Schools and hobby customers ask us for a bare four-wheel-drive robot chassis, to which they add their own electronics.
We are a sheet-metal shop and expect to sell about 2,000 a year.

1. Size and mass: it fits a storage tray 230 mm long, 220 mm wide and 75 mm high, and weighs no more than 600 g without cells and electronics.
2. Payload: 0.5 kg of cells, boards and sensors.
3. Turning: it turns right round inside a maze cell 320 mm wide, in bursts of up to 10 s, on a grippy classroom floor with full payload.
4. Driving: at least 0.6 m/s on the flat, and a 1 in 10 ramp with no time limit, both with full payload.
5. Ground clearance: at least 10 mm, to pass over cable covers.
6. Electrical fit: customers use a two-channel driver that gives 6 V and 3 A peak a channel, with two JST B2B-XH-A headers in parallel on each. Leads need at least 120 mm of free length, so that the driver can stand on the floor or on top.
7. Room for add-ons: a cell holder of 92 x 58 x 16 mm on the floor; panel holes of 8 mm for a charging socket and 6 mm for a switch; M3 holes at both ends for sensors; a top plate added later.
8. Each wheel drive can take a speed-sensor disc later.
9. Use: indoors, handled daily by pupils, so no sharp corners and no coating that chips. A failed drive is changed with hand tools while the frame stays together.
10. Cost: 30 dollars for parts and labour. There is no money for moulds or press tools, and two people assemble by hand.

# The design

**What turning on the spot asks of a wheel**

The chassis should weigh about 0.51 kg. With 0.5 kg aboard, the weight is 1.01 x 9.81 = 9.9 N, or 2.5 N a wheel. I take 65 mm wheels, a rolling resistance of 5% and a grip of 0.9.

| Case | Torque a wheel | Working |
|---|---|---|
| Flat | 0.004 N m | 9.9 x 0.05 x 0.0325 / 4 |
| 1 in 10 ramp | 0.012 N m | 9.9 x 0.15 x 0.0325 / 4 |
| Turn on the spot | 0.06 N m at most | 2.5 x 0.9 x 70.5/87 x 0.0325 |

The last line sets the layout. Sideways scrub acts at half the wheelbase, 70.5 mm, and the drive force at half the track, 87 mm. A wheelbase of 141 mm under a track of 174 mm therefore keeps the turning torque down.

**Choices at the tray's limits**

| Question | Chosen | Alternative | Why it loses |
|---|---|---|---|
| Steering | Left and right sides at different speeds | Steered front wheels | At 35° of lock the rear axle's middle runs on a radius of 141/tan 35° = 201 mm, too wide for the cell |
| Drives | Four gearmotors | Two, with a belt on each side | Each would need 0.12 N m in a turn, close to the 0.15 N m stall |
| Reduction | 48:1, 220 rpm | 120:1, 88 rpm | 0.30 m/s |
| Motor direction | Toward the middle | Toward the ends | 2 x (70.5 + 53.1 + 1.5) = 250 mm long at this wheelbase |
| Frame | Folded sides and ends, flat floor | Two flat plates on pillars | Needs brackets for four motors, and extra faces for socket, switch and sensors |
| Sheet | 1.52 mm aluminium | 0.8 mm steel | The frame grows from about 230 to 360 g, and the chassis to about 640 g |

**The drive: bought complete**

The cost aim decides this. Moulding our own gear cases, gears and wheels would cost an estimated 35 dollars a chassis at 2,000 a year, which is over the whole budget. Finished gearmotors and wheels are estimated at 10 to 14 dollars a set.

I choose the common 48:1 gearmotor with a size 130 brushed motor. At 6 V it gives an estimated 0.15 N m at stall and 0.03 N m without a pause. The ramp needs less than half the lasting figure. A turn needs up to twice that figure, so it is for short spells only.

On the flat the wheel turns at about 220 x (1 - 0.004/0.15) = 214 rpm, which is 0.73 m/s before the fuse in its lead takes its share.

The output shaft runs in plain bores in the gear case and carries the wheel overhung. At the root of its outer flats, a 2.5 N wheel load acts 17 mm away, and 2.3 N of side grip acts 32.5 mm below. Together they give 117 N mm, or about 12 MPa in the acetal. The shaft also sticks out 9 mm on the inside, where a sensor disc can go.

**A frame around the gearmotor**

- **Depth, 38 mm.** Half the gear case is 11.25 mm high. A 6 mm corner screw comes in from the outside face at 19 mm, which leaves 1.75 mm between its tip and the case; a floor screw leaves 1.6 mm.
- **Clearance.** With the axle at 32.5 mm, the frame's underside is 13.5 mm above the ground.
- **Width, 141 mm.** The tyres start 3.5 mm outside the walls. The motor screws' heads are 2.4 mm high and pass the rim with 1.7 mm to spare.
- **Length, 192 mm.** The wheels stand 7 mm beyond each end.

The side members are channels with their flanges turned inward. The end panels lap over them above and below, with 0.3 mm of play in all. The panels' flanges are left 1° open as a lead-in, and the corner screws draw them shut.

The floor lies between the end panels' lower flanges, so it needs its own four screws. Gearmotors cover those places from inside, so the holes are tapped in the side flanges. The 1.52 mm sheet gives three M3 threads; 1.0 mm would carry the payload but give only two. Three threads should strip at about 1,400 N. I limit the screws to 0.3 N m, which is 0.3/(0.2 x 0.003) = 500 N. The matching upper holes, on 129 x 105.4 mm, take the top plate.

**Pieces and how they are made**

| Piece | Count | Material | Process | What it asks of the shape |
|---|---|---|---|---|
| Side member | 2 | 5052-H32 | Laser, two bends, flange holes drilled and tapped in a jig | Reliefs where the wall runs past the flanges |
| End panel | 2 | 5052-H32 | Laser, four bends, holes near bends drilled afterwards | One bend radius throughout |
| Floor plate | 1 | 5052-H32 | Laser | Flat |
| Gearmotor, wheel | 4 each | Various | Bought | Our holes follow their faces |
| M3 screws, nuts | 20, 16 | Plated steel | Bought | Two screw lengths, 6 and 25 mm |

5052-H32 takes a bend radius equal to its thickness. Laser and press brake need no dedicated tools beyond a drill jig. Sheet parts are deburred and clear anodised, which leaves no paint to chip.

**Leads under the near motors**

Each side's two motors share a driver channel and are wired so that both wheels roll the same way. A channel draws 2 x 1.2 = 2.4 A at stall before the fuses take their share. The leads go down the wall between the motors, along the floor and through a tie on the near end panel. Beyond the tie, each pair has about 160 mm of free tail and a JST XHP-2 plug.

A jammed motor takes about 7 W, and a customer's driver may not cut it off, so each red lead has a resettable fuse just before the plug, 0.4 A hold and 0.8 A trip. Its resistance, an estimated 1 ohm, leaves 6/(6/1.2 + 1) = 1.0 A in a jam, which still trips it, and 2 x 1.0 = 2.0 A a channel. On the flat it takes about 0.18 V and brings the speed down to 0.70 m/s.

With an estimated 0.15 A without load, the ramp draws about 0.15 + 0.012/0.15 x (1.2 - 0.15) = 0.23 A, which the fuse holds. A hard turn draws about 0.15 + 0.06/0.15 x (1.2 - 0.15) = 0.57 A, so a long one may trip it.

**Assembly and repair**

1. Slide both side members into one end panel, and fit the other panel.
2. Drive the eight corner screws. A spanner holds each nut from the open side of the channel, which is easiest before the gearmotors go in.
3. Lower each gearmotor, with its leads and fuse already soldered on, through the top, push its shaft out through the wall, and fit two long screws with nuts.
4. Screw on the floor from below, then lay and tie the leads.
5. Press on the wheels while supporting the shafts' inner ends.

To change a drive, take off any top plate, pull its wheel, cut the tie, undo two screws and lift the gearmotor out through the top. The frame stays together.

**Check against the brief**

| Need | Verdict |
|---|---|
| 1. Size, mass | Met: 206 x 200 x 65 mm in a tray of 230 x 220 x 75 mm, and about 510 g of the 600 g allowed; leads, fuses and fasteners may add some 3% |
| 2. Payload 0.5 kg | Met: 5 N on a 50 mm strip of floor across the 129 mm span gives 8 MPa, and the sheet yields at about 160 MPa |
| 3. Turn in 320 mm | Met for space: the corners sweep 287 mm. Torque is within stall: 0.06 N m of the 0.15 x (1.0 - 0.15)/(1.2 - 0.15) = 0.12 N m that the fuse leaves. Heating in repeated bursts, and whether the motors' fuses hold for 10 s, are to be tested before release; if not, the fuse needs a higher hold current that still trips below 1.0 A, or the motor a higher lasting torque |
| 4. Speed, ramp | Met by calculation: 0.70 m/s on the flat, where 0.6 is asked; 0.012 of 0.03 N m on the ramp, at 0.23 A of the fuse's 0.4 A |
| 5. Clearance | Met: 11.1 mm under the corner screws' heads, the lowest point, which leaves 1.1 mm above the 10 mm for the tyres to give under load |
| 6. Driver and leads | Met: 2.0 A a channel of the driver's 3 A, 160 mm of tail for the 120 mm needed |
| 7. Add-ons | Met: 82 mm between the shafts' inner ends, for a holder 58 mm wide, and 130 mm from the stowed plugs to the foot of the far panel's slope for its 92 mm; 8 mm, 6 mm and M3 holes at both ends; threads for a top plate |
| 8. Sensor disc | Met: free inner shaft ends, 9 mm long and 17 mm above the floor plate |
| 9. Handling, repair | Drive change met; edges to be tested by hand, and any that catch rounded further |
| 10. Cost | Open, as not costed; bought drives, standard fasteners and parts without dedicated press tools serve it, but sheet parts, leads, fasteners and labour must be added up against the 30 dollars before release |

Trade-offs I accept:

- **No encoders.** Straight running depends on how well the motors match.
- **Plastic gear cases.** They creep under the motor screws, so those screws have a nylon patch that locks the nuts.
- **Switch depth.** Behind a 6 mm hole, a switch wider than about 11 mm has 12.8 mm before it meets a gear case, and a narrower one has 21 mm before it meets the shaft's inner end.

design.py (build123d, millimetres) builds the pieces and their assembly, and ends with product, the parts list, where each made piece names the folder of its shop programs. Its other words: bodies: what moves as one, the first standing still; joins: how the copies of a body hold; joints: a tree, each at 0 in the pose drawn; flexible: thin and springy; couples: gears, screws, belts and cables; rolls: how it runs on the floor; cables: drawn only; order: each copy with the way it comes from, and how far; show: about six seconds of the product at work; along: threaded on before the wire is fixed; in_place: wound, tied or threaded where it sits; carries: the load of its use; yearly: how many are made in a year; spec: the ratings, loads, sizes and flows of such a product; drives: what moves each axis; tools: tool points with their payload. Part 1 of 2:

FILE: design.py
"""Four-wheel-drive aluminium robot chassis with four 48:1 gearmotors and rubber tyres."""

import math

from build123d import *


# Layout
WHEEL_D, WHEEL_W = 65, 26
TRACK, WHEELBASE = 174, 141
AXLE_Z = WHEEL_D / 2
YEARLY = 2000
WHEEL_RPM, STALL_NM = 220, 0.15  # at 6 V; the speed is without load, the torque an estimate for 1.2 A
RATED_NM = 0.03
PAYLOAD_KG = 0.5  # cells, boards and sensors; an estimate
KIT_GRAMS, UNFITTED_GRAMS = 620, 110

# Frame
SHEET = 1.52  # stock gauge
BEND_R = SHEET
FRAME_W, FRAME_L, FRAME_H = 141, 192, 38
OPENING_L = 151
SLOPE_RUN, SLOPE_ANGLE = 11.5, 30
SLOPE_DROP = SLOPE_RUN * math.tan(math.radians(SLOPE_ANGLE))
FLANGE_CORNER, FLANGE_CORNER_R = 3.5, 2  # a chamfer with blended ends
SEAM = 0.3
HOLE_D = 3.2
BOLT_HOLE_D, FRAME_BOLT_HOLE_D = 3.4, 3.6  # M3 clearance; the coarse size where it takes up bends
BOLT_X, CORNER_BOLT_Y, PLATE_BOLT_Y = 64.5, 79, 52.7
FLANGE_HOLES, FLANGE_PITCH, FLANGE_HOLE_Y = 7, 18, 80
SLOPE_HOLES, SLOPE_PITCH, SLOPE_HOLE_FROM_EDGE = 9, 15, 6.5
FACE_HOLE_D, CLUSTER_R = 3, 8.25
CLUSTERS = [(-44.5, 6, 4), (0, 8, 8), (44.5, 6, 4)]  # place, middle hole, holes round it
SINGLE_HOLE_X = 18.3
NEST_PLAY = 0.3  # of a side member between an end panel's flanges, which the corner screws draw onto it
PANEL_FLARE = 1  # until then each flange stands so many degrees open: a lead-in, with 1.0 of play at its mouth
SIDE_H = FRAME_H - 2 * SHEET - NEST_PLAY
SIDE_FLANGE_W, SIDE_FLANGE_L = 11, 167
RELIEF_W, RELIEF_DEPTH = 1.6, 4.8
SHAFT_HOLE_D, SPIGOT_HOLE_D = 9, 4.5
LUG_HOLE_D = 7.5
FLOOR_HOLES = [(-23, 0), (23, 0), (-23, 50.8), (23, 50.8), (-9.5, -12), (18.5, -12)]

# Gear case of the bought TT gearmotor: x runs from the output shaft toward the motor, z along the shaft toward the wheel
DRAFT = 0.6
CASE_W, CASE_T, CASE_WALL = 22.5, 18.8, 1.4
CASE_NOSE, CASE_END, CASE_CORNER_R, CASE_EDGE_R = -11.2, 25.6, 4.5, 0.4
CASE_FACE = CASE_T / 2
CASE_FLOOR = CASE_FACE - CASE_WALL
PARTING_Z = -0.8  # the motor's axis lies in the parting plane
SOCKET_END, SOCKET_D, SOCKET_FLATS, SOCKET_PLAY = 37.5, 22.2, 17.2, 0.05
MOUNT_X, MOUNT_PITCH, MOUNT_HOLE_D = 20.6, 17.5, 3.3
TAB_L, TAB_W, TAB_T, TAB_HOLE_D = 5, 5, 2.5, 2
LUG_X, LUG_L, LUG_W, LUG_H, LUG_LIP, LUG_GAP = 30, 2, 3.4, 2, 1.4, 1
CHAMBER_R, PINION_SLOT_W, BULKHEAD_T, SLOT_ROOF_T = 9.75, 7, 1.3, 2.5
PEG_AT, PEG_D, PEG_H = (-8.4, 8.4), 1.6, 2.5
CORING_AT, CORING_D, CORING_DEPTH = (23.8, 9.1), 1.4, 5.5
CASE_SCREW_AT, CASE_SCREW_D, CASE_SCREW_L = (22.7, 5.4), 1.7, 14
SCREW_PILOT_D, SCREW_CLEAR_D, SCREW_SEAT_D, SCREW_SEAT_DEPTH = 1.35, 2.1, 3.5, 1.7
PIN_D, PIN_L, PIN_Z = 2, 18, -8.2  # it sits in both halves without play
SLIP = 0.05  # play of the pegs that locate the halves, and in the motor's bushes
PIN_BOSS_D, SPIGOT_D, SPIGOT_H = 4.6, 4, 1.6
REST_D, REST_BORE, REST_END = 8.8, 6.4, 1

# Greased gear train, 10:32, 12:36, 18:30 and 12:36
MODULE, PRESSURE_ANGLE, BACKLASH = 0.5, 20, 0.1
ADDENDUM, DEDENDUM, SHIFT, ROOT_ROUND = 1, 1.25, 0.2, 0.5  # in modules
MOTOR_TEETH, CROWN_TEETH = 10, 32
PINION_TEETH, WHEEL_TEETH = 12, 36
IDLER_TEETH, SECOND_TEETH = 18, 30
GEAR_CENTRES = MODULE * (PINION_TEETH + WHEEL_TEETH) / 2
RATIO_CROWN, RATIO_WHEEL, RATIO_IDLER = CROWN_TEETH / MOTOR_TEETH, WHEEL_TEETH / PINION_TEETH, SECOND_TEETH / IDLER_TEETH
RUNNING_PLAY, PIN_PLAY, END_PLAY = 0.1, 0.05, 0.1  # moulding on moulding, on the ground pin, and along the axes
CROWN_Z, CROWN_DISC_T, CROWN_TOOTH_H, CROWN_PINION_H = -5.35, 1.3, 1.15, 6
CROWN_TOOTH = [(7.9, 0.54, 0.19), (8.9, 0.7, 0.1)]  # radius, half width at root and tip
THRUST_D = 4.4
IDLER_Z, IDLER_FACE = -2.5, 2.6
SECOND_Z, SECOND_FACE = 2.5, 1.8
OUTPUT_Z = 4.5
GEARS_TOP = CASE_FLOOR - END_PLAY
MOTOR_PINION_L, MOTOR_PINION_X = 4.5, 23.4
MOTOR_PINION_BORE = 1.97

# Output shaft: the standard double-flat 5.4 x 3.6 shaft of TT gearmotors
SHAFT_D, SHAFT_FLATS, SHAFT_L, SHAFT_FLAT_L = 5.4, 3.6, 36.8, 8
SHAFT_BOSS_D, SHAFT_CORE_D, SHAFT_WEB, NECK_R = 7.2, 1.9, 2, 0.8
LEAD_IN = 0.3
RIDGE_R = 0.4  # the triangle of a knurl's ridge or a socket's rib

# Size 130 motor: z along its shaft, from the front face
MOTOR_D, MOTOR_FLATS, CAN_L, CAP_L, CAN_WALL = 20, 15, 19.5, 5.5, 0.5
MOTOR_L = CAN_L + CAP_L
MOTOR_X = CASE_END
NOSE_D, NOSE_L, TAIL_D, TAIL_L = 6, 1.6, 10, 2
CAP_NOTCH_W, CAP_NOTCH_DEPTH, CAP_WALL, CAP_EDGE, CAN_SLIT = 4, 1.4, 1.6, 0.9, 1
TAG_X, TAG_W, TAG_L, TAG_T, TAG_Z = 5.6, 1.8, 3.4, 0.3, -21
ROTOR_SHAFT_D, ROTOR_BACK = 2, -27.5
ROTOR_FRONT = 9.5
KNURL_D, KNURL_L, KNURL_RIDGES = 2.2, 3.6, 8  # under the pinion
BUSH_D, BUSH_L, SHAFT_OPENING_D = 4.5, 1.6, 2.4
MAGNET_BORE, MAGNET_ARC, MAGNET_L = 13.4, 90, 12
STACK_D, STACK_L, STACK_Z = 12.8, 9, -9.5
POLE_W, SHOE_T, SHOE_GAP, COIL_W, COIL_FROM, COIL_TO = 1.8, 1, 1.6, 5.4, 2.2, 4.6
COMMUTATOR_D, COMMUTATOR_L, SLEEVE_D = 4, 4.5, 3.2

# Motor strap
STRAP_T, STRAP_W, STRAP_BEND_R = 0.8, 9, 0.5
STRAP_RING_D, STRAP_HOLE_D = 16.6, 10.3
STRAP_EYE_W, STRAP_EYE_L, STRAP_WEB = 10, 4.5, 3
STRAP_STRETCH = 1.2  # each leg is so much shorter than its taut way, and pulls the motor onto its seat
STRAP_HOOK = MOTOR_X + MOTOR_L - LUG_X - STRAP_STRETCH  # from the motor's back to the ends of the eyes

# Bought wheel: z along the axle, outward from the middle of the tyre
RIM_W, RIM_LIP_D, RIM_LIP_T, RIM_BED_D, RIM_BORE = 24.8, 52.6, 1.3, 50, 47
SPOKES, SPOKE_W, SPOKE_TAPER, SPOKE_T, SPOKE_SET_BACK = 5, 9.5, 5, 2.6, 1.2
WINDOW_FROM, WINDOW_TO, WINDOW_CORNER_R, WINDOW_ROOT_R = 11, 22.2, 1.6, 4
CUP_D, CUP_DEPTH, CUP_WALL = 15.5, 5, 1.8
HUB_D, HUB_CORE_D, HUB_FLOOR = 11.25, 7, 2
HUB_SOCKET_D, HUB_SOCKET_FLATS, HUB_SOCKET_DEPTH = 5.38, 3.6, 6.6  # snug on the TT shaft
RIB_TIP_D, RIB_ANGLE = 5.2, 25  # four sharp ribs in the socket bite into the shaft's rounds
TREAD_DEPTH, CROWN_DROP, SHOULDER_R, TYRE_WALL = 0.8, 0.9, 1.6, 1.9
TREAD_ROWS, TREAD_GROOVE, BLOCK_CORNER_R = 28, 1.3, 0.5
TREAD_BLOCKS = [((1, 0.3), (4.1, 1.4)), ((4.9, 1.3), (7.7, 0.5)), ((8.5, 0.2), (12.4, -0.1))]  # each side's place and lead
TREAD_SEAM_W, TREAD_SEAM_H = 0.4, 0.4  # the mould's seam, in the middle groove
RIM_EDGE, RIM_FILLET, LIP_GAP = 0.6, 0.8, 0.3
SPOKE_FACE_Z = RIM_W / 2 - SPOKE_SET_BACK
BEAD_Z = RIM_W / 2 - RIM_LIP_T
CARCASS_R = WHEEL_D / 2 - TREAD_DEPTH
BEAD_D = 48  # free bore of beads and liner, which grip the bed by their stretch
LINER_D, LINER_W = 58.8, 19

# Fasteners
M3, FRAME_SCREW_L, MOTOR_SCREW_L = 3, 6, 25
M3_HEAD_D, M3_HEAD_H, NUT_FLATS, NUT_H = 5.6, 2.4, 5.5, 2.4
CASE_HEAD_D, CASE_HEAD_H = 3.2, 1.4

# Leads of AWG 24, their fuses, JST XHP-2 plugs and ties
LEAD_D, LEAD_PITCH = 1.1, 1.3
PLUG_PITCH, PLUG_W, PLUG_L, PLUG_T, PLUG_KEY = 2.5, 7.3, 7.5, 4.1, 0.8
FUSE_L, FUSE_H, FUSE_T = 14, 9, 3.6  # in its sleeve, on edge
FUSE_Y, FUSE_SHIFT, FUSE_TO_PLUG = -70, 0.4, 2  # shifted away from the black lead beside it
PLUG_X, PLUG_Y, PLUG_SPACING = 8, FUSE_Y + FUSE_L + FUSE_TO_PLUG, 8
TIE_W, TIE_T, TIE_HEAD, TIE_HEAD_H = 2.5, 1, 4.5, 3.5
TIE_X = 1.5 * FLANGE_PITCH
WRAP_R = 12.6  # round the motor's end cap
DROP_Y, DROP_R = -12.5, 5  # where each side's four leads go down the wall, behind the near motor
RUN_X, SWING_R = 56.5, 12  # their lane on the floor plate, inboard of the flange and its screws, and their turns toward the tie
TAIL_R = 13  # the free tail of 160 between tie and plug is stowed in a loose coil
TAIL_SHIFTS = [0, 0, 1, 4, 14, 18]  # inboard of the tie, at each quarter turn

CASE_X = FRAME_W / 2 - SHEET - CASE_FACE
SHAFT_END_Z = CASE_X + SHAFT_L / 2 - TRACK / 2  # in the wheel
ON_BASE = (Align.CENTER, Align.CENTER, Align.MIN)
FROM_TOP = (Align.CENTER, Align.CENTER, Align.MAX)


def tan(degrees):
    return math.tan(math.radians(degrees))


def polar(r, angle):
    return (r * math.cos(angle), r * math.sin(angle))


def both_sides(x, y):
    return [(x, y), (x, -y)]


def level(z):
    return Plane.XY.offset(z)


# ---------------------------------------------------------------- frame


def face_holes():
    """Place and diameter of each hole in an end panel's upright face."""
    holes = [(x, 0, FACE_HOLE_D) for x in (-SINGLE_HOLE_X, SINGLE_HOLE_X)]
    for x, middle_d, count in CLUSTERS:
        holes.append((x, 0, middle_d))
        ring = [polar(CLUSTER_R, k * math.tau / count) for k in range(count)]
        holes += [(x + dx, dz, FACE_HOLE_D) for dx, dz in ring]
    return holes


def make_end_panel():
    """Origin in the middle of the upright face; the flanges point to -y."""
    top, depth = FRAME_H / 2, (FRAME_L - OPENING_L) / 2
    upper = [(-depth, top), (-SLOPE_RUN, top), (0, top - SLOPE_DROP)]
    slope = Plane((0, -SLOPE_RUN, top), x_dir=(1, 0, 0), z_dir=(0, tan(SLOPE_ANGLE), 1))
    with BuildPart() as panel:
        with BuildSketch(Plane.YZ):
            with BuildLine():
                FilletPolyline(*upper, *[(y, -z) for y, z in reversed(upper)], radius=BEND_R + SHEET)
                offset(amount=SHEET, side=Side.RIGHT)
            make_face()
        extrude(amount=FRAME_W / 2, both=True)
        chamfer(panel.edges().filter_by(Axis.Z).group_by(Axis.Y)[0], FLANGE_CORNER)
        fillet(panel.edges().filter_by(Axis.Z).filter_by_position(Axis.Y, -FRAME_L, FLANGE_CORNER + SEAM - depth), FLANGE_CORNER_R)
        with BuildSketch(Plane.XY):
            with Locations((0, FLANGE_HOLE_Y - FRAME_L / 2)), GridLocations(FLANGE_PITCH, 0, FLANGE_HOLES, 1):
                Circle(HOLE_D / 2)
            with Locations((0, CORNER_BOLT_Y - FRAME_L / 2)), GridLocations(2 * BOLT_X, 0, 2, 1):
                Circle(FRAME_BOLT_HOLE_D / 2)
        extrude(amount=top, both=True, mode=Mode.SUBTRACT)
        with BuildSketch(slope):
            with Locations((0, SLOPE_HOLE_FROM_EDGE)), GridLocations(SLOPE_PITCH, 0, SLOPE_HOLES, 1):
                Circle(HOLE_D / 2)
        extrude(amount=-2 * SHEET, mode=Mode.SUBTRACT)
        with BuildSketch(Plane.XZ):
            for x, z, d in face_holes():
                with Locations((x, z)):
                    Circle(d / 2)
        extrude(amount=2 * SHEET, mode=Mode.SUBTRACT)
    return panel.part


def wall_holes():
    """Place and diameter of each hole in a side member's wall: shaft, spigot, strap lug and bolts of both gearmotors."""
    motor = [(0, 0, SHAFT_HOLE_D), (GEAR_CENTRES, 0, SPIGOT_HOLE_D), (LUG_X, 0, LUG_HOLE_D)]
    motor += [(x, z, BOLT_HOLE_D) for x, z in both_sides(MOUNT_X, MOUNT_PITCH / 2)]
    return [(end * (WHEELBASE / 2 - x), z, d) for end in (-1, 1) for x, z, d in motor]


def flange_holes(y):
    """Places of a pair of screw holes in each flange of a side member."""
    return both_sides(BOLT_X - FRAME_W / 2, y)


def wall_nose():
    """Upper corners of the wall's end, from the bend relief on; it follows the inside of the end panel."""
    inset = SHEET + SEAM
    tip = (FRAME_L / 2 - inset, FRAME_H / 2 - SLOPE_DROP - inset * tan((90 - SLOPE_ANGLE) / 2))
    root_y = SIDE_FLANGE_L / 2 + RELIEF_W
    return [(root_y, tip[1] + (tip[0] - root_y) * tan(SLOPE_ANGLE)), tip]


def make_side_member():
    """Origin in the middle of the wall's outer face; the flanges point to -x."""
    top, nose = SIDE_H / 2, wall_nose()
    relief_z = top - RELIEF_DEPTH + RELIEF_W / 2
    with BuildPart() as side:
        with BuildSketch(Plane.XZ):
            with BuildLine():
                FilletPolyline((-SIDE_FLANGE_W, top), (0, top), (0, -top), (-SIDE_FLANGE_W, -top), radius=BEND_R + SHEET)
                offset(amount=SHEET, side=Side.RIGHT)
            make_face()
        extrude(amount=SIDE_FLANGE_L / 2, both=True)
        with BuildSketch(Plane.YZ):
            with BuildLine():
                Polyline((nose[0][0], relief_z), *nose, (nose[1][0], 0), (SIDE_FLANGE_L / 2, 0), (SIDE_FLANGE_L / 2, relief_z))
                RadiusArc((nose[0][0], relief_z), (SIDE_FLANGE_L / 2, relief_z), RELIEF_W / 2)
            make_face()
            mirror(about=Plane.XZ)
            mirror(about=Plane.YZ)
        extrude(amount=-SHEET)
        with BuildSketch(Plane.YZ):
            for y, z, d in wall_holes():
                with Locations((y, z)):
                    Circle(d / 2)
        extrude(amount=-SHEET, mode=Mode.SUBTRACT)
        with BuildSketch(Plane.XY):
            with Locations(*flange_holes(CORNER_BOLT_Y)):  # for the corner screws, which have nuts
                Circle(BOLT_HOLE_D / 2)
            with Locations(*flange_holes(PLATE_BOLT_Y)):  # tapped M3, three threads deep, for the floor and the top plate: 0.3 N m at most
                Circle(M3 / 2)
        extrude(amount=top, both=True, mode=Mode.SUBTRACT)
    return side.part


def make_floor_plate():
    """Lies flush between the end panels' lower flanges."""
    with BuildPart() as floor:
        with BuildSketch():
            RectangleRounded(FRAME_W, OPENING_L - 2 * SEAM, BEND_R)
            with Locations(*FLOOR_HOLES):
                Circle(HOLE_D / 2, mode=Mode.SUBTRACT)
            with GridLocations(2 * BOLT_X, 2 * PLATE_BOLT_Y, 2, 2):
                Circle(FRAME_BOLT_HOLE_D / 2, mode=Mode.SUBTRACT)
        extrude(amount=SHEET)
    return floor.part


# ---------------------------------------------------------------- gear case of the bought gearmotor


def double_flat(d, flats):
    """A circle with two flats, across y."""
    with BuildSketch() as outline:
        Circle(d / 2)
        Rectangle(d, flats, mode=Mode.INTERSECT)
    return outline.sketch


def journal_d(z):
    """The output shaft's diameter between its inner flats and its gear, where it has draft."""
    return SHAFT_D + 2 * (z + SHAFT_L / 2 - SHAFT_FLAT_L) * tan(DRAFT)


def socket_plane(x):
    return Plane((x, 0, PARTING_Z), x_dir=(0, 1, 0), z_dir=(1, 0, 0))


def parting_plane(side):
    """Its normal points into the outer (1) or inner (-1) case half."""
    return Plane((0, 0, PARTING_Z), x_dir=(1, 0, 0), z_dir=(0, 0, side))


def face_plane(side):
    """The outside face of a case half; its normal points inward."""
    return Plane((0, 0, side * CASE_FACE), x_dir=(1, 0, 0), z_dir=(0, 0, -side))


def cored_holes(plane, places, d, depth):
    """What drafted core pins leave: holes of diameter d at the plane, which narrow along its normal."""
    with BuildPart() as pins:
        with Locations(plane), Locations(*places):
            Cone(d / 2, d / 2 - depth * tan(DRAFT), depth, align=ON_BASE)
    return pins.part


def motor_socket(side):
    """Half of the sleeve that holds the motor's can."""
    with BuildPart() as socket:
        with BuildSketch(socket_plane(CASE_END - BULKHEAD_T)):
            add(double_flat(SOCKET_D, SOCKET_FLATS))
        extrude(amount=SOCKET_END - CASE_END + BULKHEAD_T)
        with BuildSketch(parting_plane(side)):
            Rectangle(2 * SOCKET_END, 2 * SOCKET_D)
        extrude(amount=CASE_T, taper=DRAFT, mode=Mode.INTERSECT)
    return socket.part


def lug_window(side):
    """The opening under the lug's lip, through which the core forms the hook."""
    with BuildPart() as window:
        with BuildSketch(parting_plane(side).offset(SOCKET_FLATS / 2 + LUG_GAP)), Locations((LUG_X, 0)):
            Rectangle(LUG_LIP + 0.1, LUG_W + 0.2, align=(Align.MAX, Align.CENTER))
        extrude(amount=-(SOCKET_FLATS - MOTOR_FLATS) / 2 - LUG_GAP)
    return window.part


def case_half(side):
    """What both halves share: shell, gear chamber, motor socket, nose tab, strap lug and bolt holes."""
    parting = parting_plane(side)
    height = CASE_FACE - side * PARTING_Z
    with BuildPart() as half:
        with BuildSketch(parting) as outline:
            with Locations((CASE_NOSE, 0)):
                Rectangle(CASE_END - CASE_NOSE, CASE_W, align=(Align.MIN, Align.CENTER))
            fillet(outline.vertices().group_by(Axis.X)[0], CASE_CORNER_R)
        extrude(amount=height, taper=DRAFT)
        fillet(half.faces().sort_by(Axis(parting.origin, parting.z_dir))[-1].edges(), CASE_EDGE_R)
        add(motor_socket(side))
        with BuildSketch(parting):
            with Locations((CASE_NOSE, 0)):
                RectangleRounded(2 * TAB_L, TAB_W, 1)
            with Locations((CASE_NOSE - TAB_L / 2, 0)):
                Circle(TAB_HOLE_D / 2, mode=Mode.SUBTRACT)
        extrude(amount=TAB_T / 2)
        with BuildSketch(parting):
            SlotCenterPoint((GEAR_CENTRES / 2, 0), (0, 0), 2 * CHAMBER_R)
        extrude(amount=height - CASE_WALL, taper=DRAFT, mode=Mode.SUBTRACT)
        with BuildSketch(parting), Locations((CASE_END - BULKHEAD_T, 0)):
            Rectangle(PINION_SLOT_W, PINION_SLOT_W, align=(Align.MAX, Align.CENTER))
        extrude(amount=height - SLOT_ROOF_T, taper=DRAFT, mode=Mode.SUBTRACT)
        with BuildSketch(socket_plane(CASE_END)):
            add(double_flat(MOTOR_D + SOCKET_PLAY, MOTOR_FLATS + SOCKET_PLAY))
        extrude(amount=MOTOR_L, mode=Mode.SUBTRACT)
        with BuildSketch(socket_plane(CASE_END)):
            Circle((NOSE_D + SOCKET_PLAY) / 2)
        extrude(amount=2 * BULKHEAD_T, both=True, mode=Mode.SUBTRACT)
        with BuildSketch(parting.offset(SOCKET_FLATS / 2)), Locations((LUG_X - LUG_LIP, 0)):
            Rectangle(LUG_LIP + LUG_L, LUG_W, align=(Align.MIN, Align.CENTER))
        extrude(amount=LUG_H)
        add(lug_window(side), mode=Mode.SUBTRACT)
        add(cored_holes(parting, both_sides(MOUNT_X, MOUNT_PITCH / 2), MOUNT_HOLE_D, height), mode=Mode.SUBTRACT)
        add(cored_holes(face_plane(side), both_sides(*PEG_AT), CORING_D, CORING_DEPTH), mode=Mode.SUBTRACT)
    return half.part


def make_inner_case():
    with BuildPart() as case:
        add(case_half(-1))
        with BuildSketch(level(-CASE_FLOOR)):  # the idler's rest, open toward the crown gear
            Circle(REST_D / 2)
            Circle(REST_BORE / 2, mode=Mode.SUBTRACT)
            split(bisect_by=Plane.YZ.offset(REST_END), keep=Keep.BOTTOM)
        extrude(amount=IDLER_Z - END_PLAY / 2 + CASE_FLOOR, taper=DRAFT)
        with BuildSketch(level(-CASE_FLOOR)), Locations((GEAR_CENTRES, 0)):
            Circle(PIN_BOSS_D / 2)
        extrude(amount=CROWN_Z - END_PLAY / 2 + CASE_FLOOR)
        with BuildSketch(level(PARTING_Z)), Locations(*both_sides(*PEG_AT)):
            Circle(PEG_D / 2)
        extrude(amount=PEG_H)
        chamfer(case.edges().group_by(Axis.Z)[-1], LEAD_IN)
        with Locations((GEAR_CENTRES, 0, PIN_Z)):
            Cylinder(PIN_D / 2, PIN_L, align=ON_BASE, mode=Mode.SUBTRACT)
        with Locations(level(PARTING_Z)), Locations(*both_sides(*CASE_SCREW_AT)):
            Hole(SCREW_PILOT_D / 2, CASE_SCREW_L + SCREW_SEAT_DEPTH - CASE_FACE + PARTING_Z + 1)
        with Locations(level(-CASE_FACE)):
            Cylinder((journal_d(-CASE_FLOOR) + RUNNING_PLAY) / 2, CASE_WALL, align=ON_BASE, mode=Mode.SUBTRACT)
        add(cored_holes(face_plane(-1), both_sides(*CORING_AT), CORING_D, CORING_DEPTH), mode=Mode.SUBTRACT)
    return case.part


def make_outer_case():
    with BuildPart() as case:
        add(case_half(1))
        with Locations((GEAR_CENTRES, 0, CASE_FACE)):  # carries the pin's end, and locates in the side wall
            Cylinder(SPIGOT_D / 2, SPIGOT_H, align=ON_BASE)
        chamfer(case.edges().group_by(Axis.Z)[-1], LEAD_IN)
        with Locations((GEAR_CENTRES, 0, PIN_Z)):
            Cylinder(PIN_D / 2, PIN_L + END_PLAY, align=ON_BASE, mode=Mode.SUBTRACT)
        with Locations(level(PARTING_Z)), Locations(*both_sides(*PEG_AT)):
            Cylinder((PEG_D + SLIP) / 2, PEG_H + 0.5, align=ON_BASE, mode=Mode.SUBTRACT)
        with Locations(level(CASE_FACE)):
            Hole((SHAFT_BOSS_D + RUNNING_PLAY) / 2)
            with Locations(*both_sides(*CASE_SCREW_AT)):
                Hole(SCREW_SEAT_D / 2, SCREW_SEAT_DEPTH)
        add(cored_holes(parting_plane(1), both_sides(*CASE_SCREW_AT), SCREW_CLEAR_D, CASE_FACE - PARTING_Z), mode=Mode.SUBTRACT)
    return case.part


def make_motor_strap():
    """Origin on the motor's back face. It lies taut on the end cap's back and chamfers, over the leads and along the socket to the lugs."""
    length, inside, back = STRAP_HOOK + STRAP_WEB, SOCKET_FLATS / 2, MOTOR_FLATS / 2 - CAP_EDGE
    outside, eye_z = inside + STRAP_T, STRAP_HOOK - STRAP_EYE_L / 2
    leg = [(back, 0), (inside, inside - back), (inside, length)]
    with BuildPart() as strap:
        with BuildSketch(Plane.YZ):
            with BuildLine():
                FilletPolyline(*[(-y, z) for y, z in reversed(leg)], *leg, radius=STRAP_BEND_R)
                offset(amount=STRAP_T, side=Side.RIGHT)
            make_face()
        extrude(amount=STRAP_W / 2, both=True)
        with BuildSketch():
            Circle(STRAP_RING_D / 2)
            Rectangle(STRAP_RING_D, 2 * (back - STRAP_BEND_R), mode=Mode.INTERSECT)
        extrude(amount=-STRAP_T)
        Hole(STRAP_HOLE_D / 2)
        with BuildSketch(Plane.XZ.offset(inside), Plane.XZ.offset(-outside)), Locations((0, eye_z)):
            RectangleRounded(STRAP_EYE_W, STRAP_EYE_L + 2 * STRAP_WEB, 0.5)
        extrude(amount=STRAP_T)
        with BuildSketch(Plane.XZ), Locations((0, eye_z)):
            Rectangle(STRAP_EYE_W - 2 * STRAP_WEB, STRAP_EYE_L)
        extrude(amount=outside, both=True, mode=Mode.SUBTRACT)
    return strap.part


# ---------------------------------------------------------------- gears


def gear_outline(teeth, shift=0.0, gap_on_x=False):
    """Involute spur teeth with fully rounded roots, and a tooth or a gap on +x."""
    pitch_r, pressure = MODULE * teeth / 2, math.radians(PRESSURE_ANGLE)
    base_r = pitch_r * math.cos(pressure)
    tip_r, root_r = pitch_r + MODULE * (ADDENDUM + shift), pitch_r - MODULE * (DEDENDUM - shift)
    foot_r = max(base_r, root_r + MODULE * ROOT_ROUND)
    thickness = MODULE * (math.pi / 2 + 2 * shift * math.tan(pressure)) - BACKLASH / 2

    def flank(r, way, middle=0.0):
        roll = math.acos(min(1, base_r / r))
        return polar(r, middle + way * (thickness / (2 * pitch_r) + math.tan(pressure) - pressure - math.tan(roll) + roll))

    step = 2 * math.pi / teeth
    with BuildLine() as tooth:
        for way in (-1, 1):
            ThreePointArc(*[flank(r, way) for r in (foot_r, (foot_r + tip_r) / 2, tip_r)])
        Line(flank(tip_r, -1), flank(tip_r, 1))
        ThreePointArc(flank(foot_r, 1), polar(root_r, step / 2), flank(foot_r, -1, step))
    with BuildSketch() as outline:
        with BuildLine(), PolarLocations(0, teeth, start_angle=180 / teeth if gap_on_x else 0):
            add(tooth.line)
        make_face()
    return outline.sketch


def make_motor_pinion():
    with BuildPart() as pinion:
        extrude(gear_outline(MOTOR_TEETH, SHIFT, gap_on_x=True), amount=MOTOR_PINION_L, dir=(0, 0, 1))
        Hole(MOTOR_PINION_BORE / 2)
        chamfer(pinion.faces().sort_by(Axis.Z)[0].inner_wires()[0].edges(), LEAD_IN)
    return pinion.part


def make_crown_gear():
    """Face gear that the motor's pinion drives, with the first pinion on its hub."""
    with BuildPart() as tooth:
        for r, root, tip in CROWN_TOOTH:
            with BuildSketch(Plane.YZ.offset(r)):
                Polygon((-root, 0), (root, 0), (tip, CROWN_TOOTH_H), (-tip, CROWN_TOOTH_H), align=None)
        loft(ruled=True)
    with BuildPart() as crown:
        Cylinder(CROWN_TOOTH[1][0] + 0.05, CROWN_DISC_T, align=ON_BASE)
        with Locations((0, 0, CROWN_DISC_T)), PolarLocations(0, CROWN_TEETH):
            add(tooth.part)
        extrude(gear_outline(PINION_TEETH, SHIFT, gap_on_x=True), amount=CROWN_PINION_H, dir=(0, 0, 1))
        Cylinder(THRUST_D / 2, SECOND_Z - END_PLAY / 2 - CROWN_Z, align=ON_BASE)
        Hole((PIN_D + PIN_PLAY) / 2)
    return crown.part


def make_idler_gear():
    """Turns freely on the output shaft."""
    height = OUTPUT_Z - END_PLAY / 2 - IDLER_Z
    with BuildPart() as idler:
        extrude(gear_outline(WHEEL_TEETH, -SHIFT), amount=IDLER_FACE, dir=(0, 0, 1))
        extrude(gear_outline(IDLER_TEETH, gap_on_x=True), amount=height, dir=(0, 0, 1))
        bore = [(journal_d(z) + RUNNING_PLAY) / 2 for z in (IDLER_Z, IDLER_Z + height)]
        Cone(*bore, height, align=ON_BASE, mode=Mode.SUBTRACT)
    return idler.part


def make_second_gear():
    with BuildPart() as gear:
        extrude(gear_outline(SECOND_TEETH), amount=SECOND_FACE, dir=(0, 0, 1))
        extrude(gear_outline(PINION_TEETH, SHIFT, gap_on_x=True), amount=GEARS_TOP - SECOND_Z, dir=(0, 0, 1))
        Hole((PIN_D + PIN_PLAY) / 2)
    return gear.part


def make_output_shaft():
    """Double-ended shaft moulded in one with the last gear, and cored from both ends."""
    with BuildPart() as shaft:
        Cylinder(SHAFT_D / 2, SHAFT_L)
        chamfer(shaft.edges().filter_by(GeomType.CIRCLE), LEAD_IN)
        with Locations((0, 0, SHAFT_L / 2), (0, 0, SHAFT_FLAT_L - SHAFT_L / 2)), GridLocations(0, SHAFT_FLATS + SHAFT_D, 1, 2):
            Box(SHAFT_D, SHAFT_D, SHAFT_FLAT_L, align=FROM_TOP, mode=Mode.SUBTRACT)
        with Locations((0, 0, OUTPUT_Z)):
            Cone(SHAFT_D / 2, journal_d(OUTPUT_Z) / 2, OUTPUT_Z + SHAFT_L / 2 - SHAFT_FLAT_L, align=FROM_TOP)
        with BuildSketch(level(OUTPUT_Z)):
            add(gear_outline(WHEEL_TEETH, -SHIFT))
        extrude(amount=GEARS_TOP - OUTPUT_Z)
        with BuildSketch(level(GEARS_TOP)):
            Circle(SHAFT_BOSS_D / 2)
        extrude(amount=SHAFT_L / 2 - SHAFT_FLAT_L - GEARS_TOP)
        fillet(shaft.faces().filter_by(Plane.XY).sort_by(Axis.Z)[-2].inner_wires()[0].edges(), NECK_R)
        for end in (-1, 1):
            tip = Plane((0, 0, end * SHAFT_L / 2), z_dir=(0, 0, -end))
            add(cored_holes(tip, [(0, 0)], SHAFT_CORE_D, (SHAFT_L - SHAFT_WEB) / 2), mode=Mode.SUBTRACT)
    return shaft.part


# ---------------------------------------------------------------- motor


def make_motor_can():
    with BuildPart() as can:
        extrude(double_flat(MOTOR_D, MOTOR_FLATS), amount=-CAN_L)
        fillet(can.edges().group_by(Axis.Z)[-1], CAN_WALL)
        with BuildSketch(level(-CAN_WALL)):
            add(double_flat(MOTOR_D - 2 * CAN_WALL, MOTOR_FLATS - 2 * CAN_WALL))
        extrude(amount=-CAN_L, mode=Mode.SUBTRACT)
        Cylinder(NOSE_D / 2, NOSE_L, align=ON_BASE)
        with Locations((0, 0, NOSE_L - CAN_WALL)):
            Cylinder(BUSH_D / 2, NOSE_L, align=FROM_TOP, mode=Mode.SUBTRACT)
        Hole(SHAFT_OPENING_D / 2)
        with Locations((0, 0, -CAN_L)), GridLocations(0, CAP_NOTCH_W - CAN_SLIT, 1, 2):  # slits beside the tabs that hold the end cap
            Box(MOTOR_D, CAN_SLIT, CAP_NOTCH_DEPTH, align=ON_BASE, mode=Mode.SUBTRACT)
    return can.part


def make_motor_end_cap():
    with BuildPart() as cap:
        with BuildSketch(level(-CAN_L)):
            add(double_flat(MOTOR_D, MOTOR_FLATS))
        extrude(amount=-CAP_L)
        chamfer(cap.edges().group_by(Axis.Z)[0], CAP_EDGE)
        with Locations((0, 0, -MOTOR_L)):
            Cylinder(TAIL_D / 2, TAIL_L, align=FROM_TOP)
        chamfer(cap.edges().group_by(Axis.Z)[0], CAP_EDGE / 2)
        with BuildSketch(level(-CAN_L)):
            add(double_flat(MOTOR_D - 3 * CAP_WALL, MOTOR_FLATS - 2 * CAP_WALL))
        extrude(amount=CAP_WALL - CAP_L, mode=Mode.SUBTRACT)
        with BuildSketch(level(-CAN_L)), GridLocations(MOTOR_D, 0, 2, 1):
            Rectangle(2 * CAP_NOTCH_DEPTH, CAP_NOTCH_W)
        extrude(amount=-CAP_L, mode=Mode.SUBTRACT)
        with Locations((0, 0, CAP_WALL - MOTOR_L)):
            Cylinder(BUSH_D / 2, BUSH_L, align=FROM_TOP, mode=Mode.SUBTRACT)
        Hole(SHAFT_OPENING_D / 2)
        with Locations((0, 0, TAG_Z)), GridLocations(2 * TAG_X, 0, 2, 1):  # ways for the brush tags
            Box(TAG_W, MOTOR_FLATS, TAG_T, align=(Align.CENTER, Align.MIN, Align.CENTER), mode=Mode.SUBTRACT)
    return cap.part


def make_motor_brush():
    """The leaf, which reaches to the commutator on -x, with the strip that leads out to its tag."""
    reach = TAG_X - COMMUTATOR_D / 2 - SLIP
    with BuildPart() as brush:
        with BuildSketch(level(-TAG_T / 2)):
            with Locations((0, MOTOR_FLATS / 4)):
                Rectangle(TAG_W, MOTOR_FLATS / 2)
            with Locations((-reach, 0)):
                Rectangle(reach + TAG_W / 2, TAG_W, align=(Align.MIN, Align.CENTER))
        extrude(amount=TAG_T)
    return brush.part


def make_motor_tag():
    """The solder eye, laid flat on the end cap."""
    with BuildPart() as tag:
        with BuildSketch(Plane.XZ), Locations((0, (TAG_W - TAG_L) / 2)):
            SlotOverall(TAG_L, TAG_W, rotation=90)
            with Locations((0, (TAG_W - TAG_L) / 2)):
                Circle(TAG_W / 4, mode=Mode.SUBTRACT)
        extrude(amount=-TAG_T)
    return tag.part


def make_motor_magnet():
    with BuildPart() as magnet:
        with BuildSketch(Plane.XZ), Locations((MAGNET_BORE / 2, STACK_Z)):
            Rectangle((MOTOR_D - MAGNET_BORE) / 2 - CAN_WALL, MAGNET_L, align=(Align.MIN, Align.CENTER))
        revolve(axis=Axis.Z, revolution_arc=MAGNET_ARC)
    return magnet.part


def make_motor_bush():
    with BuildPart() as bush:
        Cylinder(BUSH_D / 2, BUSH_L, align=FROM_TOP)
        Hole((ROTOR_SHAFT_D + SLIP) / 2)
    return bush.part


def make_motor_rotor():
    """Knurled shaft, three-pole lamination stack, thrust sleeves and commutator."""
    with BuildPart() as rotor:
        with BuildSketch(level(STACK_Z)):
            Circle(STACK_D / 2)
            Circle(STACK_D / 2 - SHOE_T, mode=Mode.SUBTRACT)
            with PolarLocations(STACK_D / 2, 3, start_angle=60):
                Rectangle(3 * SHOE_T, SHOE_GAP, mode=Mode.SUBTRACT)
            with PolarLocations(0, 3):
                Rectangle((STACK_D - SHOE_T) / 2, POLE_W, align=(Align.MIN, Align.CENTER))
        extrude(amount=STACK_L / 2, both=True)
        with Locations((0, 0, ROTOR_BACK)):
            Cylinder(ROTOR_SHAFT_D / 2, ROTOR_FRONT - ROTOR_BACK, align=ON_BASE)
        with BuildSketch(level(MOTOR_X - MOTOR_PINION_X + MOTOR_PINION_L / 2)), PolarLocations(KNURL_D / 2 - RIDGE_R, KNURL_RIDGES):
            RegularPolygon(RIDGE_R, 3)
        extrude(amount=KNURL_L / 2, both=True)
        with Locations((0, 0, CAP_WALL - MOTOR_L + END_PLAY / 2)):
            Cylinder(COMMUTATOR_D / 2, COMMUTATOR_L, align=ON_BASE)
            Cylinder(SLEEVE_D / 2, MOTOR_L - CAP_WALL - CAN_WALL - END_PLAY, align=ON_BASE)
    return rotor.part


def make_motor_coil():
    """The copper wound round one pole."""
    build = COIL_W - POLE_W
    with BuildPart() as coil:
        with BuildSketch(Plane.YZ.offset(COIL_FROM)), Locations((0, STACK_Z)):
            RectangleRounded(COIL_W, STACK_L + build, build / 2)
            Rectangle(POLE_W, STACK_L, mode=Mode.SUBTRACT)
        extrude(amount=COIL_TO - COIL_FROM)
    return coil.part


# ---------------------------------------------------------------- bought wheel


def spoke_windows():
    with BuildSketch() as windows:
        Circle(WINDOW_TO)
        Circle(WINDOW_FROM, mode=Mode.SUBTRACT)
        with PolarLocations(0, SPOKES):
            Trapezoid(SPOKE_W, RIM_BORE / 2, 90 - SPOKE_TAPER, rotation=-90, align=(Align.CENTER, Align.MIN), mode=Mode.SUBTRACT)
        fillet(windows.vertices().sort_by_distance((0, 0, 0))[: 2 * SPOKES], WINDOW_ROOT_R)
        fillet(windows.vertices().sort_by_distance((0, 0, 0))[-2 * SPOKES :], WINDOW_CORNER_R)
    return windows.sketch


def make_rim():
    edge, web_z, cup_z = RIM_W / 2, SPOKE_FACE_Z - SPOKE_T, SPOKE_FACE_Z - CUP_DEPTH
    hub_end, hub_root, core_end = SHAFT_END_Z - HUB_SOCKET_DEPTH, cup_z - CUP_WALL, SHAFT_END_Z + HUB_FLOOR
    lip_r, bed_r, bore_r, cup_r, lean = RIM_LIP_D / 2, RIM_BED_D / 2, RIM_BORE / 2, CUP_D / 2, tan(DRAFT)
    hub = [(0, hub_end), (HUB_D / 2, hub_end), (HUB_D / 2 + lean * (hub_root - hub_end), hub_root)]
    back = [(cup_r + CUP_WALL - RIM_EDGE, hub_root), (cup_r + CUP_WALL, web_z), (bore_r - lean * (web_z + edge), web_z)]
    barrel = [(bore_r, RIM_EDGE - edge), (bore_r + RIM_EDGE, -edge), (lip_r, -edge), (lip_r, -BEAD_Z), (bed_r, -BEAD_Z), (bed_r, BEAD_Z), (lip_r, BEAD_Z), (lip_r, edge)]
    face = [(bore_r + SPOKE_SET_BACK, edge), (bore_r, SPOKE_FACE_Z), (cup_r, SPOKE_FACE_Z), (cup_r - RIM_EDGE, cup_z)]
    core = [(HUB_CORE_D / 2, cup_z), (HUB_CORE_D / 2 - lean * (cup_z - core_end), core_end), (0, core_end)]
    blended = [hub[-1], *back, *face[2:], *core[:2]]
    with BuildPart() as rim:
        with BuildSketch(Plane.XZ) as section:
            Polygon(*hub, *back, *barrel, *face, *core, align=None)
            fillet([v for v in section.vertices() if any(math.dist((v.X, v.Y), p) < SLIP for p in blended)], RIM_FILLET)
        revolve(axis=Axis.Z)
        with BuildSketch(level(SPOKE_FACE_Z)):
            add(spoke_windows())
        extrude(amount=-SPOKE_T, taper=5, mode=Mode.SUBTRACT)
        with BuildSketch(level(hub_end)):
            add(double_flat(HUB_SOCKET_D, HUB_SOCKET_FLATS))
        extrude(amount=HUB_SOCKET_DEPTH, mode=Mode.SUBTRACT)
        chamfer(rim.faces().sort_by(Axis.Z)[0].inner_wires()[0].edges(), 2 * LEAD_IN)
        with BuildSketch(level(SHAFT_END_Z)):
            for angle in (-RIB_ANGLE, RIB_ANGLE):
                with PolarLocations(RIB_TIP_D / 2 + RIDGE_R, 2, start_angle=angle):
                    RegularPolygon(RIDGE_R, 3, rotation=180)
        extrude(amount=3 * LEAD_IN - HUB_SOCKET_DEPTH)
    return rim.part


def tyre_section(radius):
    """Crowned section out to that radius, with round shoulders, from the edge of the rim's lip."""
    half, lip_r, bulge_r = WHEEL_W / 2, RIM_LIP_D / 2 + LIP_GAP, CARCASS_R - CROWN_DROP - SHOULDER_R - LIP_GAP
    shoulder_r = radius - CROWN_DROP
    with BuildSketch() as section:
        with BuildLine():
            Polyline((shoulder_r, half), (bulge_r, half), (lip_r, RIM_W / 2), (lip_r, -RIM_W / 2), (bulge_r, -half), (shoulder_r, -half))
            ThreePointArc((shoulder_r, -half), (radius, 0), (shoulder_r, half))
        make_face()
        fillet(section.vertices().group_by(Axis.X)[-1], SHOULDER_R)
    return section.sketch


def tyre_hollow():
    """Section of the room inside the tyre, between its beads."""
    half, crown_r = WHEEL_W / 2 - TYRE_WALL, CARCASS_R - TYRE_WALL
    bead, lip_r = BEAD_Z - TYRE_WALL, RIM_LIP_D / 2
    wall = [(crown_r - CROWN_DROP, half), (lip_r + 2, half), (lip_r + 1, bead), (BEAD_D / 2, bead)]
    with BuildSketch() as section:
        with BuildLine():
            Polyline(*wall, *[(r, -z) for r, z in reversed(wall)])
            ThreePointArc((wall[0][0], -half), (crown_r, 0), wall[0])
        make_face()
    return section.sketch


def tread_row():
    """One row of six blocks, set on a wave that looks the same from both sides."""
    half = (math.pi * WHEEL_D / TREAD_ROWS - TREAD_GROOVE) / 2
    with BuildPart() as row:
        with BuildSketch(Plane.YZ.offset(CARCASS_R - CROWN_DROP - SHOULDER_R / 2)) as blocks:
            for (z0, lead0), (z1, lead1) in TREAD_BLOCKS:
                for turn in (0, 180):
                    Polygon((lead0 - half, z0), (lead0 + half, z0), (lead1 + half, z1), (lead1 - half, z1), align=None, rotation=turn)
            fillet(blocks.vertices(), BLOCK_CORNER_R)
        extrude(amount=2 * TYRE_WALL)
        with BuildSketch(Plane.XZ.rotated((0, 0, 180))):
            add(tyre_section(WHEEL_D / 2))
        revolve(axis=Axis.Z, mode=Mode.INTERSECT)
    return row.part


def make_tyre():
    row = tread_row()
    with BuildPart() as tyre:
        with BuildSketch(Plane.XZ):
            add(tyre_section(CARCASS_R))
            with Locations((BEAD_D / 2, 0)):  # the beads, which sit behind the rim's lips
                Rectangle((RIM_LIP_D - BEAD_D) / 2 + 1, 2 * BEAD_Z, align=(Align.MIN, Align.CENTER))
            with Locations((CARCASS_R, 0)):
                Rectangle(2 * TREAD_SEAM_H, TREAD_SEAM_W)
            add(tyre_hollow(), mode=Mode.SUBTRACT)
        revolve(axis=Axis.Z)
        with PolarLocations(0, TREAD_ROWS):
            add(row)
    return tyre.part


def make_tyre_liner():
    # A sponge ring presses the beads on the rim's lips and carries the crown
    with BuildPart() as liner:
        Cylinder(LINER_D / 2, LINER_W)
        Hole(BEAD_D / 2)
    return liner.part


# ---------------------------------------------------------------- standard parts


def pan_screw(d, length, head_d, head_h, point):
    """Cross-recessed pan head; point: how long the tip tapers."""
    with BuildPart() as screw:
        with BuildSketch(Plane.XZ):
            with BuildLine():
                tip = d / 2 - min(point, 0.4 * d)
                Polyline((0.28 * head_d, head_h), (0, head_h), (0, -length), (tip, -length), (d / 2, point - length), (d / 2, 0), (head_d / 2, 0), (head_d / 2, 0.42 * head_h))
                TangentArc((head_d / 2, 0.42 * head_h), (0.28 * head_d, head_h), tangent=(0, 1))
            make_face()
        revolve(axis=Axis.Z)
        for plane in (Plane.XZ, Plane.YZ):
            with BuildSketch(plane):
                Polygon((-0.1 * head_d, 0.3 * head_h), (0.1 * head_d, 0.3 * head_h), (0.27 * head_d, head_h), (-0.27 * head_d, head_h), align=None)
            extrude(amount=0.06 * head_d, both=True, mode=Mode.SUBTRACT)
    return screw.part


def make_frame_screw():
    return pan_screw(M3, FRAME_SCREW_L, M3_HEAD_D, M3_HEAD_H, 0.35)


def make_motor_screw():
    return pan_screw(M3, MOTOR_SCREW_L, M3_HEAD_D, M3_HEAD_H, 0.35)


def make_case_screw():
    return pan_screw(CASE_SCREW_D, CASE_SCREW_L, CASE_HEAD_D, CASE_HEAD_H, 0.8 * CASE_SCREW_D)


def make_nut():
    with BuildPart() as nut:
        Cylinder(0.58 * NUT_FLATS, NUT_H, align=ON_BASE)
        chamfer(nut.edges().filter_by(GeomType.CIRCLE), 0.35)
        with BuildSketch():
            RegularPolygon(NUT_FLATS / 2, 6, major_radius=False)
        extrude(amount=NUT_H, mode=Mode.INTERSECT)
        Hole(M3 / 2)
    return nut.part


def make_gear_pin():
    with BuildPart() as pin:
        Cylinder(PIN_D / 2, PIN_L, align=ON_BASE)
        chamfer(pin.edges().filter_by(GeomType.CIRCLE), 0.2)
    return pin.part


def make_motor_plug():
    """JST XHP-2 housing, lying on its back; the leads enter at y = 0."""
    lying = (Align.CENTER, Align.MIN, Align.MIN)
    with BuildPart() as plug:
        Box(PLUG_W - 2 * PLUG_KEY, PLUG_L, PLUG_T, align=lying)
        Box(PLUG_W, PLUG_KEY, PLUG_T + PLUG_KEY, align=lying)
        with GridLocations(PLUG_PITCH, 0, 2, 1):
            Box(PLUG_KEY, PLUG_L, PLUG_T + PLUG_KEY, align=lying)
            with Locations((0, PLUG_L / 2, (PLUG_T - PLUG_KEY) / 2)):
                Box(PLUG_KEY, PLUG_L, PLUG_KEY, align=lying, mode=Mode.SUBTRACT)
    return plug.part


def make_motor_fuse():
    """Resettable fuse in a heat-shrink sleeve, standing on edge; the red lead enters at y = 0 and leaves at the other end."""
    with BuildPart() as fuse:
        Box(FUSE_T, FUSE_L, FUSE_H, align=(Align.CENTER, Align.MIN, Align.MIN))
        fillet(fuse.edges().filter_by(Axis.Y), FUSE_T / 4)
    return fuse.part


def make_cable_tie():
    """Drawn tight through two holes of an end panel's lower flange, over the leads; origin on the flange's underside."""
    inside_l, inside_h = FLANGE_PITCH - 2 * TIE_T, SHEET + LEAD_D
    with BuildPart() as tie:
        with BuildSketch(Plane.XZ), Locations((0, inside_h / 2)):
            RectangleRounded(inside_l + 2 * TIE_T, inside_h + 2 * TIE_T, TIE_T)
            Rectangle(inside_l, inside_h, mode=Mode.SUBTRACT)
        extrude(amount=TIE_W / 2, both=True)
        with Locations(((FLANGE_PITCH - TIE_HEAD) / 2, 0, inside_h)):
            Box(TIE_HEAD, TIE_HEAD, TIE_HEAD_H, align=ON_BASE)
    return tie.part


# ---------------------------------------------------------------- places

# Each drive: name, side (x), end (y), and how far its wheel is turned
DRIVES = [("near left", -1, -1, 7), ("near right", 1, -1, 0), ("far right", 1, 1, 10), ("far left", -1, 1, 40)]
FRAME_TOP, FRAME_BOTTOM = AXLE_Z + FRAME_H / 2, AXLE_Z - FRAME_H / 2
FLOOR_Z = AXLE_Z - SIDE_H / 2
FLIP = Rot(180, 0, 0)
SIDES = (-1, 1)


def case_at(side, end):
    return Location(Plane((side * CASE_X, end * WHEELBASE / 2, AXLE_Z), x_dir=(0, -end, 0), z_dir=(side, 0, 0)))


CASES = [case_at(side, end) for _, side, end, _ in DRIVES]
TURNS = [turn for *_, turn in DRIVES]
MOTORS = [case * Location(Plane((MOTOR_X, 0, PARTING_Z), x_dir=(0, 1, 0), z_dir=(-1, 0, 0))) for case in CASES]
SHAFTS = [case * Rot(0, 0, turn) for case, turn in zip(CASES, TURNS)]
WHEELS = [shaft * Pos(0, 0, TRACK / 2 - CASE_X) for shaft in SHAFTS]
SECONDS = [case * Pos(GEAR_CENTRES, 0, SECOND_Z) * Rot(0, 0, -turn * RATIO_WHEEL) for case, turn in zip(CASES, TURNS)]
IDLERS = [case * Pos(0, 0, IDLER_Z) * Rot(0, 0, turn * RATIO_WHEEL * RATIO_IDLER) for case, turn in zip(CASES, TURNS)]
CROWNS = [case * Pos(GEAR_CENTRES, 0, CROWN_Z) * Rot(0, 0, -turn * RATIO_WHEEL**2 * RATIO_IDLER) for case, turn in zip(CASES, TURNS)]
ROTORS = [motor * Rot(0, 0, 90 + turn * RATIO_WHEEL**2 * RATIO_IDLER * RATIO_CROWN) for motor, turn in zip(MOTORS, TURNS)]
MOUNTS = [case * Pos(x, y) for case in CASES for x, y in both_sides(MOUNT_X, MOUNT_PITCH / 2)]
CORNERS = [Pos(side * BOLT_X, end * CORNER_BOLT_Y, z) * up for z, up in ((FRAME_TOP, Rot()), (FRAME_BOTTOM, FLIP)) for _, side, end, _ in DRIVES]
MEMBERS = [Pos(side * FRAME_W / 2, 0, AXLE_Z) * Rot(0, 0, 90 - 90 * side) for side in SIDES]


def plug_x(side, end):
    return side * (PLUG_X - end * PLUG_SPACING / 2)

if __name__ == "__main__":
    side_member, end_panel, floor_plate = make_side_member(), make_end_panel(), make_floor_plate()
    inner_case, outer_case, strap = make_inner_case(), make_outer_case(), make_motor_strap()
    pinion, crown, idler, second, shaft = make_motor_pinion(), make_crown_gear(), make_idler_gear(), make_second_gear(), make_output_shaft()
    can, cap, brush, tag = make_motor_can(), make_motor_end_cap(), make_motor_brush(), make_motor_tag()
    magnet, bush, rotor, coil = make_motor_magnet(), make_motor_bush(), make_motor_rotor(), make_motor_coil()
    rim, tyre, liner = make_rim(), make_tyre(), make_tyre_liner()
    frame_screw, motor_screw, case_screw = make_frame_screw(), make_motor_screw(), make_case_screw()
    nut, pin, fuse, plug, tie = make_nut(), make_gear_pin(), make_motor_fuse(), make_motor_plug(), make_cable_tie()

    assembly = Compound(children=[
        *[member * side_member for member in MEMBERS],  # Side member
        *[Pos(0, end * FRAME_L / 2, AXLE_Z) * Rot(0, 0, 90 - 90 * end) * end_panel for end in SIDES],  # End panel
        Pos(0, 0, FLOOR_Z - SHEET) * floor_plate,  # Floor plate-1
        *[corner * Rot(0, 0, 30) * frame_screw for corner in CORNERS],  # Frame screw
        *[Pos(side * BOLT_X, end * PLATE_BOLT_Y, FLOOR_Z - SHEET) * FLIP * frame_screw for _, side, end, _ in DRIVES],  # Frame screw
        *[mount * Pos(0, 0, -CASE_FACE - NUT_H) * nut for mount in MOUNTS],  # Nut
        *[corner * Pos(0, 0, -2 * SHEET - NEST_PLAY / 2 - NUT_H) * nut for corner in CORNERS],  # Nut
        *[mount * Pos(0, 0, CASE_FACE + SHEET) * motor_screw for mount in MOUNTS],  # Motor screw
        *[case * inner_case for case in CASES],  # Inner case
        *[case * outer_case for case in CASES],  # Outer case
        *[case * Pos(x, y, CASE_FACE - SCREW_SEAT_DEPTH) * case_screw for case in CASES for x, y in both_sides(*CASE_SCREW_AT)],  # Case screw
        *[case * Pos(GEAR_CENTRES, 0, PIN_Z) * pin for case in CASES],  # Gear pin
        *[place * Pos(0, 0, MOTOR_X - MOTOR_PINION_X) * pinion for place in ROTORS],  # Motor pinion
        *[place * crown for place in CROWNS],  # Crown gear
        *[place * idler for place in IDLERS],  # Idler gear
        *[place * second for place in SECONDS],  # Second gear
        *[place * shaft for place in SHAFTS],  # Output shaft
        *[motor * can for motor in MOTORS],  # Motor can
        *[motor * cap for motor in MOTORS],  # Motor end cap
        *[motor * Rot(0, 0, turn - MAGNET_ARC / 2) * magnet for motor in MOTORS for turn in (0, 180)],  # Motor magnet
        *[motor * Pos(0, 0, z) * bush for motor in MOTORS for z in (NOSE_L - CAN_WALL, CAP_WALL - MOTOR_L)],  # Motor bush
        *[motor * Pos(side * TAG_X, 0, TAG_Z) * Rot(0, 90 - 90 * side, 0) * brush for motor in MOTORS for side in SIDES],  # Motor brush
        *[motor * Pos(side * TAG_X, MOTOR_FLATS / 2, TAG_Z) * tag for motor in MOTORS for side in SIDES],  # Motor tag
        *[place * rotor for place in ROTORS],  # Motor rotor
        *[place * Rot(0, 0, turn) * coil for place in ROTORS for turn in (0, 120, 240)],  # Motor coil
        *[motor * Pos(0, 0, -MOTOR_L) * strap for motor in MOTORS],  # Motor strap
        *[wheel * rim for wheel in WHEELS],  # Rim
        *[wheel * liner for wheel in WHEELS],  # Tyre liner
        *[wheel * tyre for wheel in WHEELS],  # Tyre
        *[Pos(plug_x(side, end) + PLUG_PITCH / 2 + FUSE_SHIFT, FUSE_Y, FLOOR_Z) * fuse for _, side, end, _ in DRIVES],  # Motor fuse
        *[Pos(plug_x(side, end), PLUG_Y, FLOOR_Z) * plug for _, side, end, _ in DRIVES],  # Motor plug
        *[Pos(side * TIE_X, -FLANGE_HOLE_Y, FRAME_BOTTOM) * tie for side in SIDES],  # Cable tie
    ])


# ---------------------------------------------------------------- product

ACROSS, INWARD, FORWARD, BACK, UP, DOWN = [1, 0, 0], [-1, 0, 0], [0, -1, 0], [0, 1, 0], [0, 0, 1], [0, 0, -1]
GEARMOTOR = "TT gearmotor 48:1, double shaft, size 130 brushed DC motor, 6 V, 220 rpm, 1.2 A stall"
WHEEL = "robot wheel 65 x 26 for TT shaft, rubber tyre on five-spoke rim"
CASE_THREAD = {"male": True, "d": CASE_SCREW_D, "pitch": -0.6, "from": [0, 0, 0], "to": [0, 0, -CASE_SCREW_L]}  # it cuts its own


def made(folder, material, finish):
    return {"folder": folder, "material": material, "finish": finish}


def part_of(unit, material, finish, grams, **more):
    return {"bought": unit, "material": material, "finish": finish, "grams": grams, **more}


# Gearmotors and wheels come complete from their suppliers
UNIT_PIECES = {
    "Inner case": part_of(GEARMOTOR, "ABS", "#f5d52e plastic", 3.6),
    "Outer case": part_of(GEARMOTOR, "ABS", "#f5d52e plastic", 3.8),
    "Case screw": part_of(GEARMOTOR, "cold-heading steel C10C", "zinc steel", 0.3, threads=[CASE_THREAD]),
    "Gear pin": part_of(GEARMOTOR, "bearing steel 100Cr6", "steel", 0.4),
    "Motor pinion": part_of(GEARMOTOR, "acetal (POM)", "white plastic", 0.1),
    "Crown gear": part_of(GEARMOTOR, "acetal (POM)", "white plastic", 0.7),
    "Idler gear": part_of(GEARMOTOR, "acetal (POM)", "white plastic", 1),
    "Second gear": part_of(GEARMOTOR, "acetal (POM)", "white plastic", 0.6),
    "Output shaft": part_of(GEARMOTOR, "acetal (POM)", "white plastic", 2.1),
    "Motor strap": part_of(GEARMOTOR, "PVC", "clear", 0.5, flexible=True),  # plasticised PVC, which stretches
    "Motor can": part_of(GEARMOTOR, "steel DC01", "zinc steel", 5.5),
    "Motor end cap": part_of(GEARMOTOR, "PA6", "#e9e3d3 plastic", 1),
    "Motor magnet": part_of(GEARMOTOR, "ferrite", "blackened steel", 2),
    "Motor bush": part_of(GEARMOTOR, "sintered bronze", "bronze", 0.1),
    "Motor brush": part_of(GEARMOTOR, "phosphor bronze", "copper", 0.05),
    "Motor tag": part_of(GEARMOTOR, "copper", "copper", 0.012),
    "Motor rotor": part_of(GEARMOTOR, "electrical steel M400-50A", "steel", 4.8),
    "Motor coil": part_of(GEARMOTOR, "copper", "copper", 0.6),
    "Rim": part_of(WHEEL, "PA6-GF30", "black plastic", 14.6),
    "Tyre liner": part_of(WHEEL, "foam", "dark grey foam", 1.7),
    "Tyre": part_of(WHEEL, "rubber NR", "black rubber", 18.4),
}
COPIES_IN_UNIT = {"Case screw": 2, "Motor magnet": 2, "Motor bush": 2, "Motor brush": 2, "Motor tag": 2, "Motor coil": 3}


def copies(piece, n, each=1):
    """The n-th set of a piece's copies, counted from 1."""
    return [f"{piece}-{each * (n - 1) + k + 1}" for k in range(each)]


def point(place, x=0, y=0, z=0):
    return [round(v, 3) for v in (place * Pos(x, y, z)).position]


def put(names, way, travel):
    return {"put": names, "from": way, "travel": travel}


def unit_copies(unit, n):
    """All copies in the n-th gearmotor or wheel."""
    return [name for piece, entry in UNIT_PIECES.items() if entry["bought"] == unit for name in copies(piece, n, COPIES_IN_UNIT.get(piece, 1))]


def from_inside(names, first, side, end):
    """A step that comes down through the top opening and goes out to its corner."""
    return {"put": names, "path": [*first, [-25 * side, 0, 0], [0, -25 * end, 0], [0, 0, 50]]}
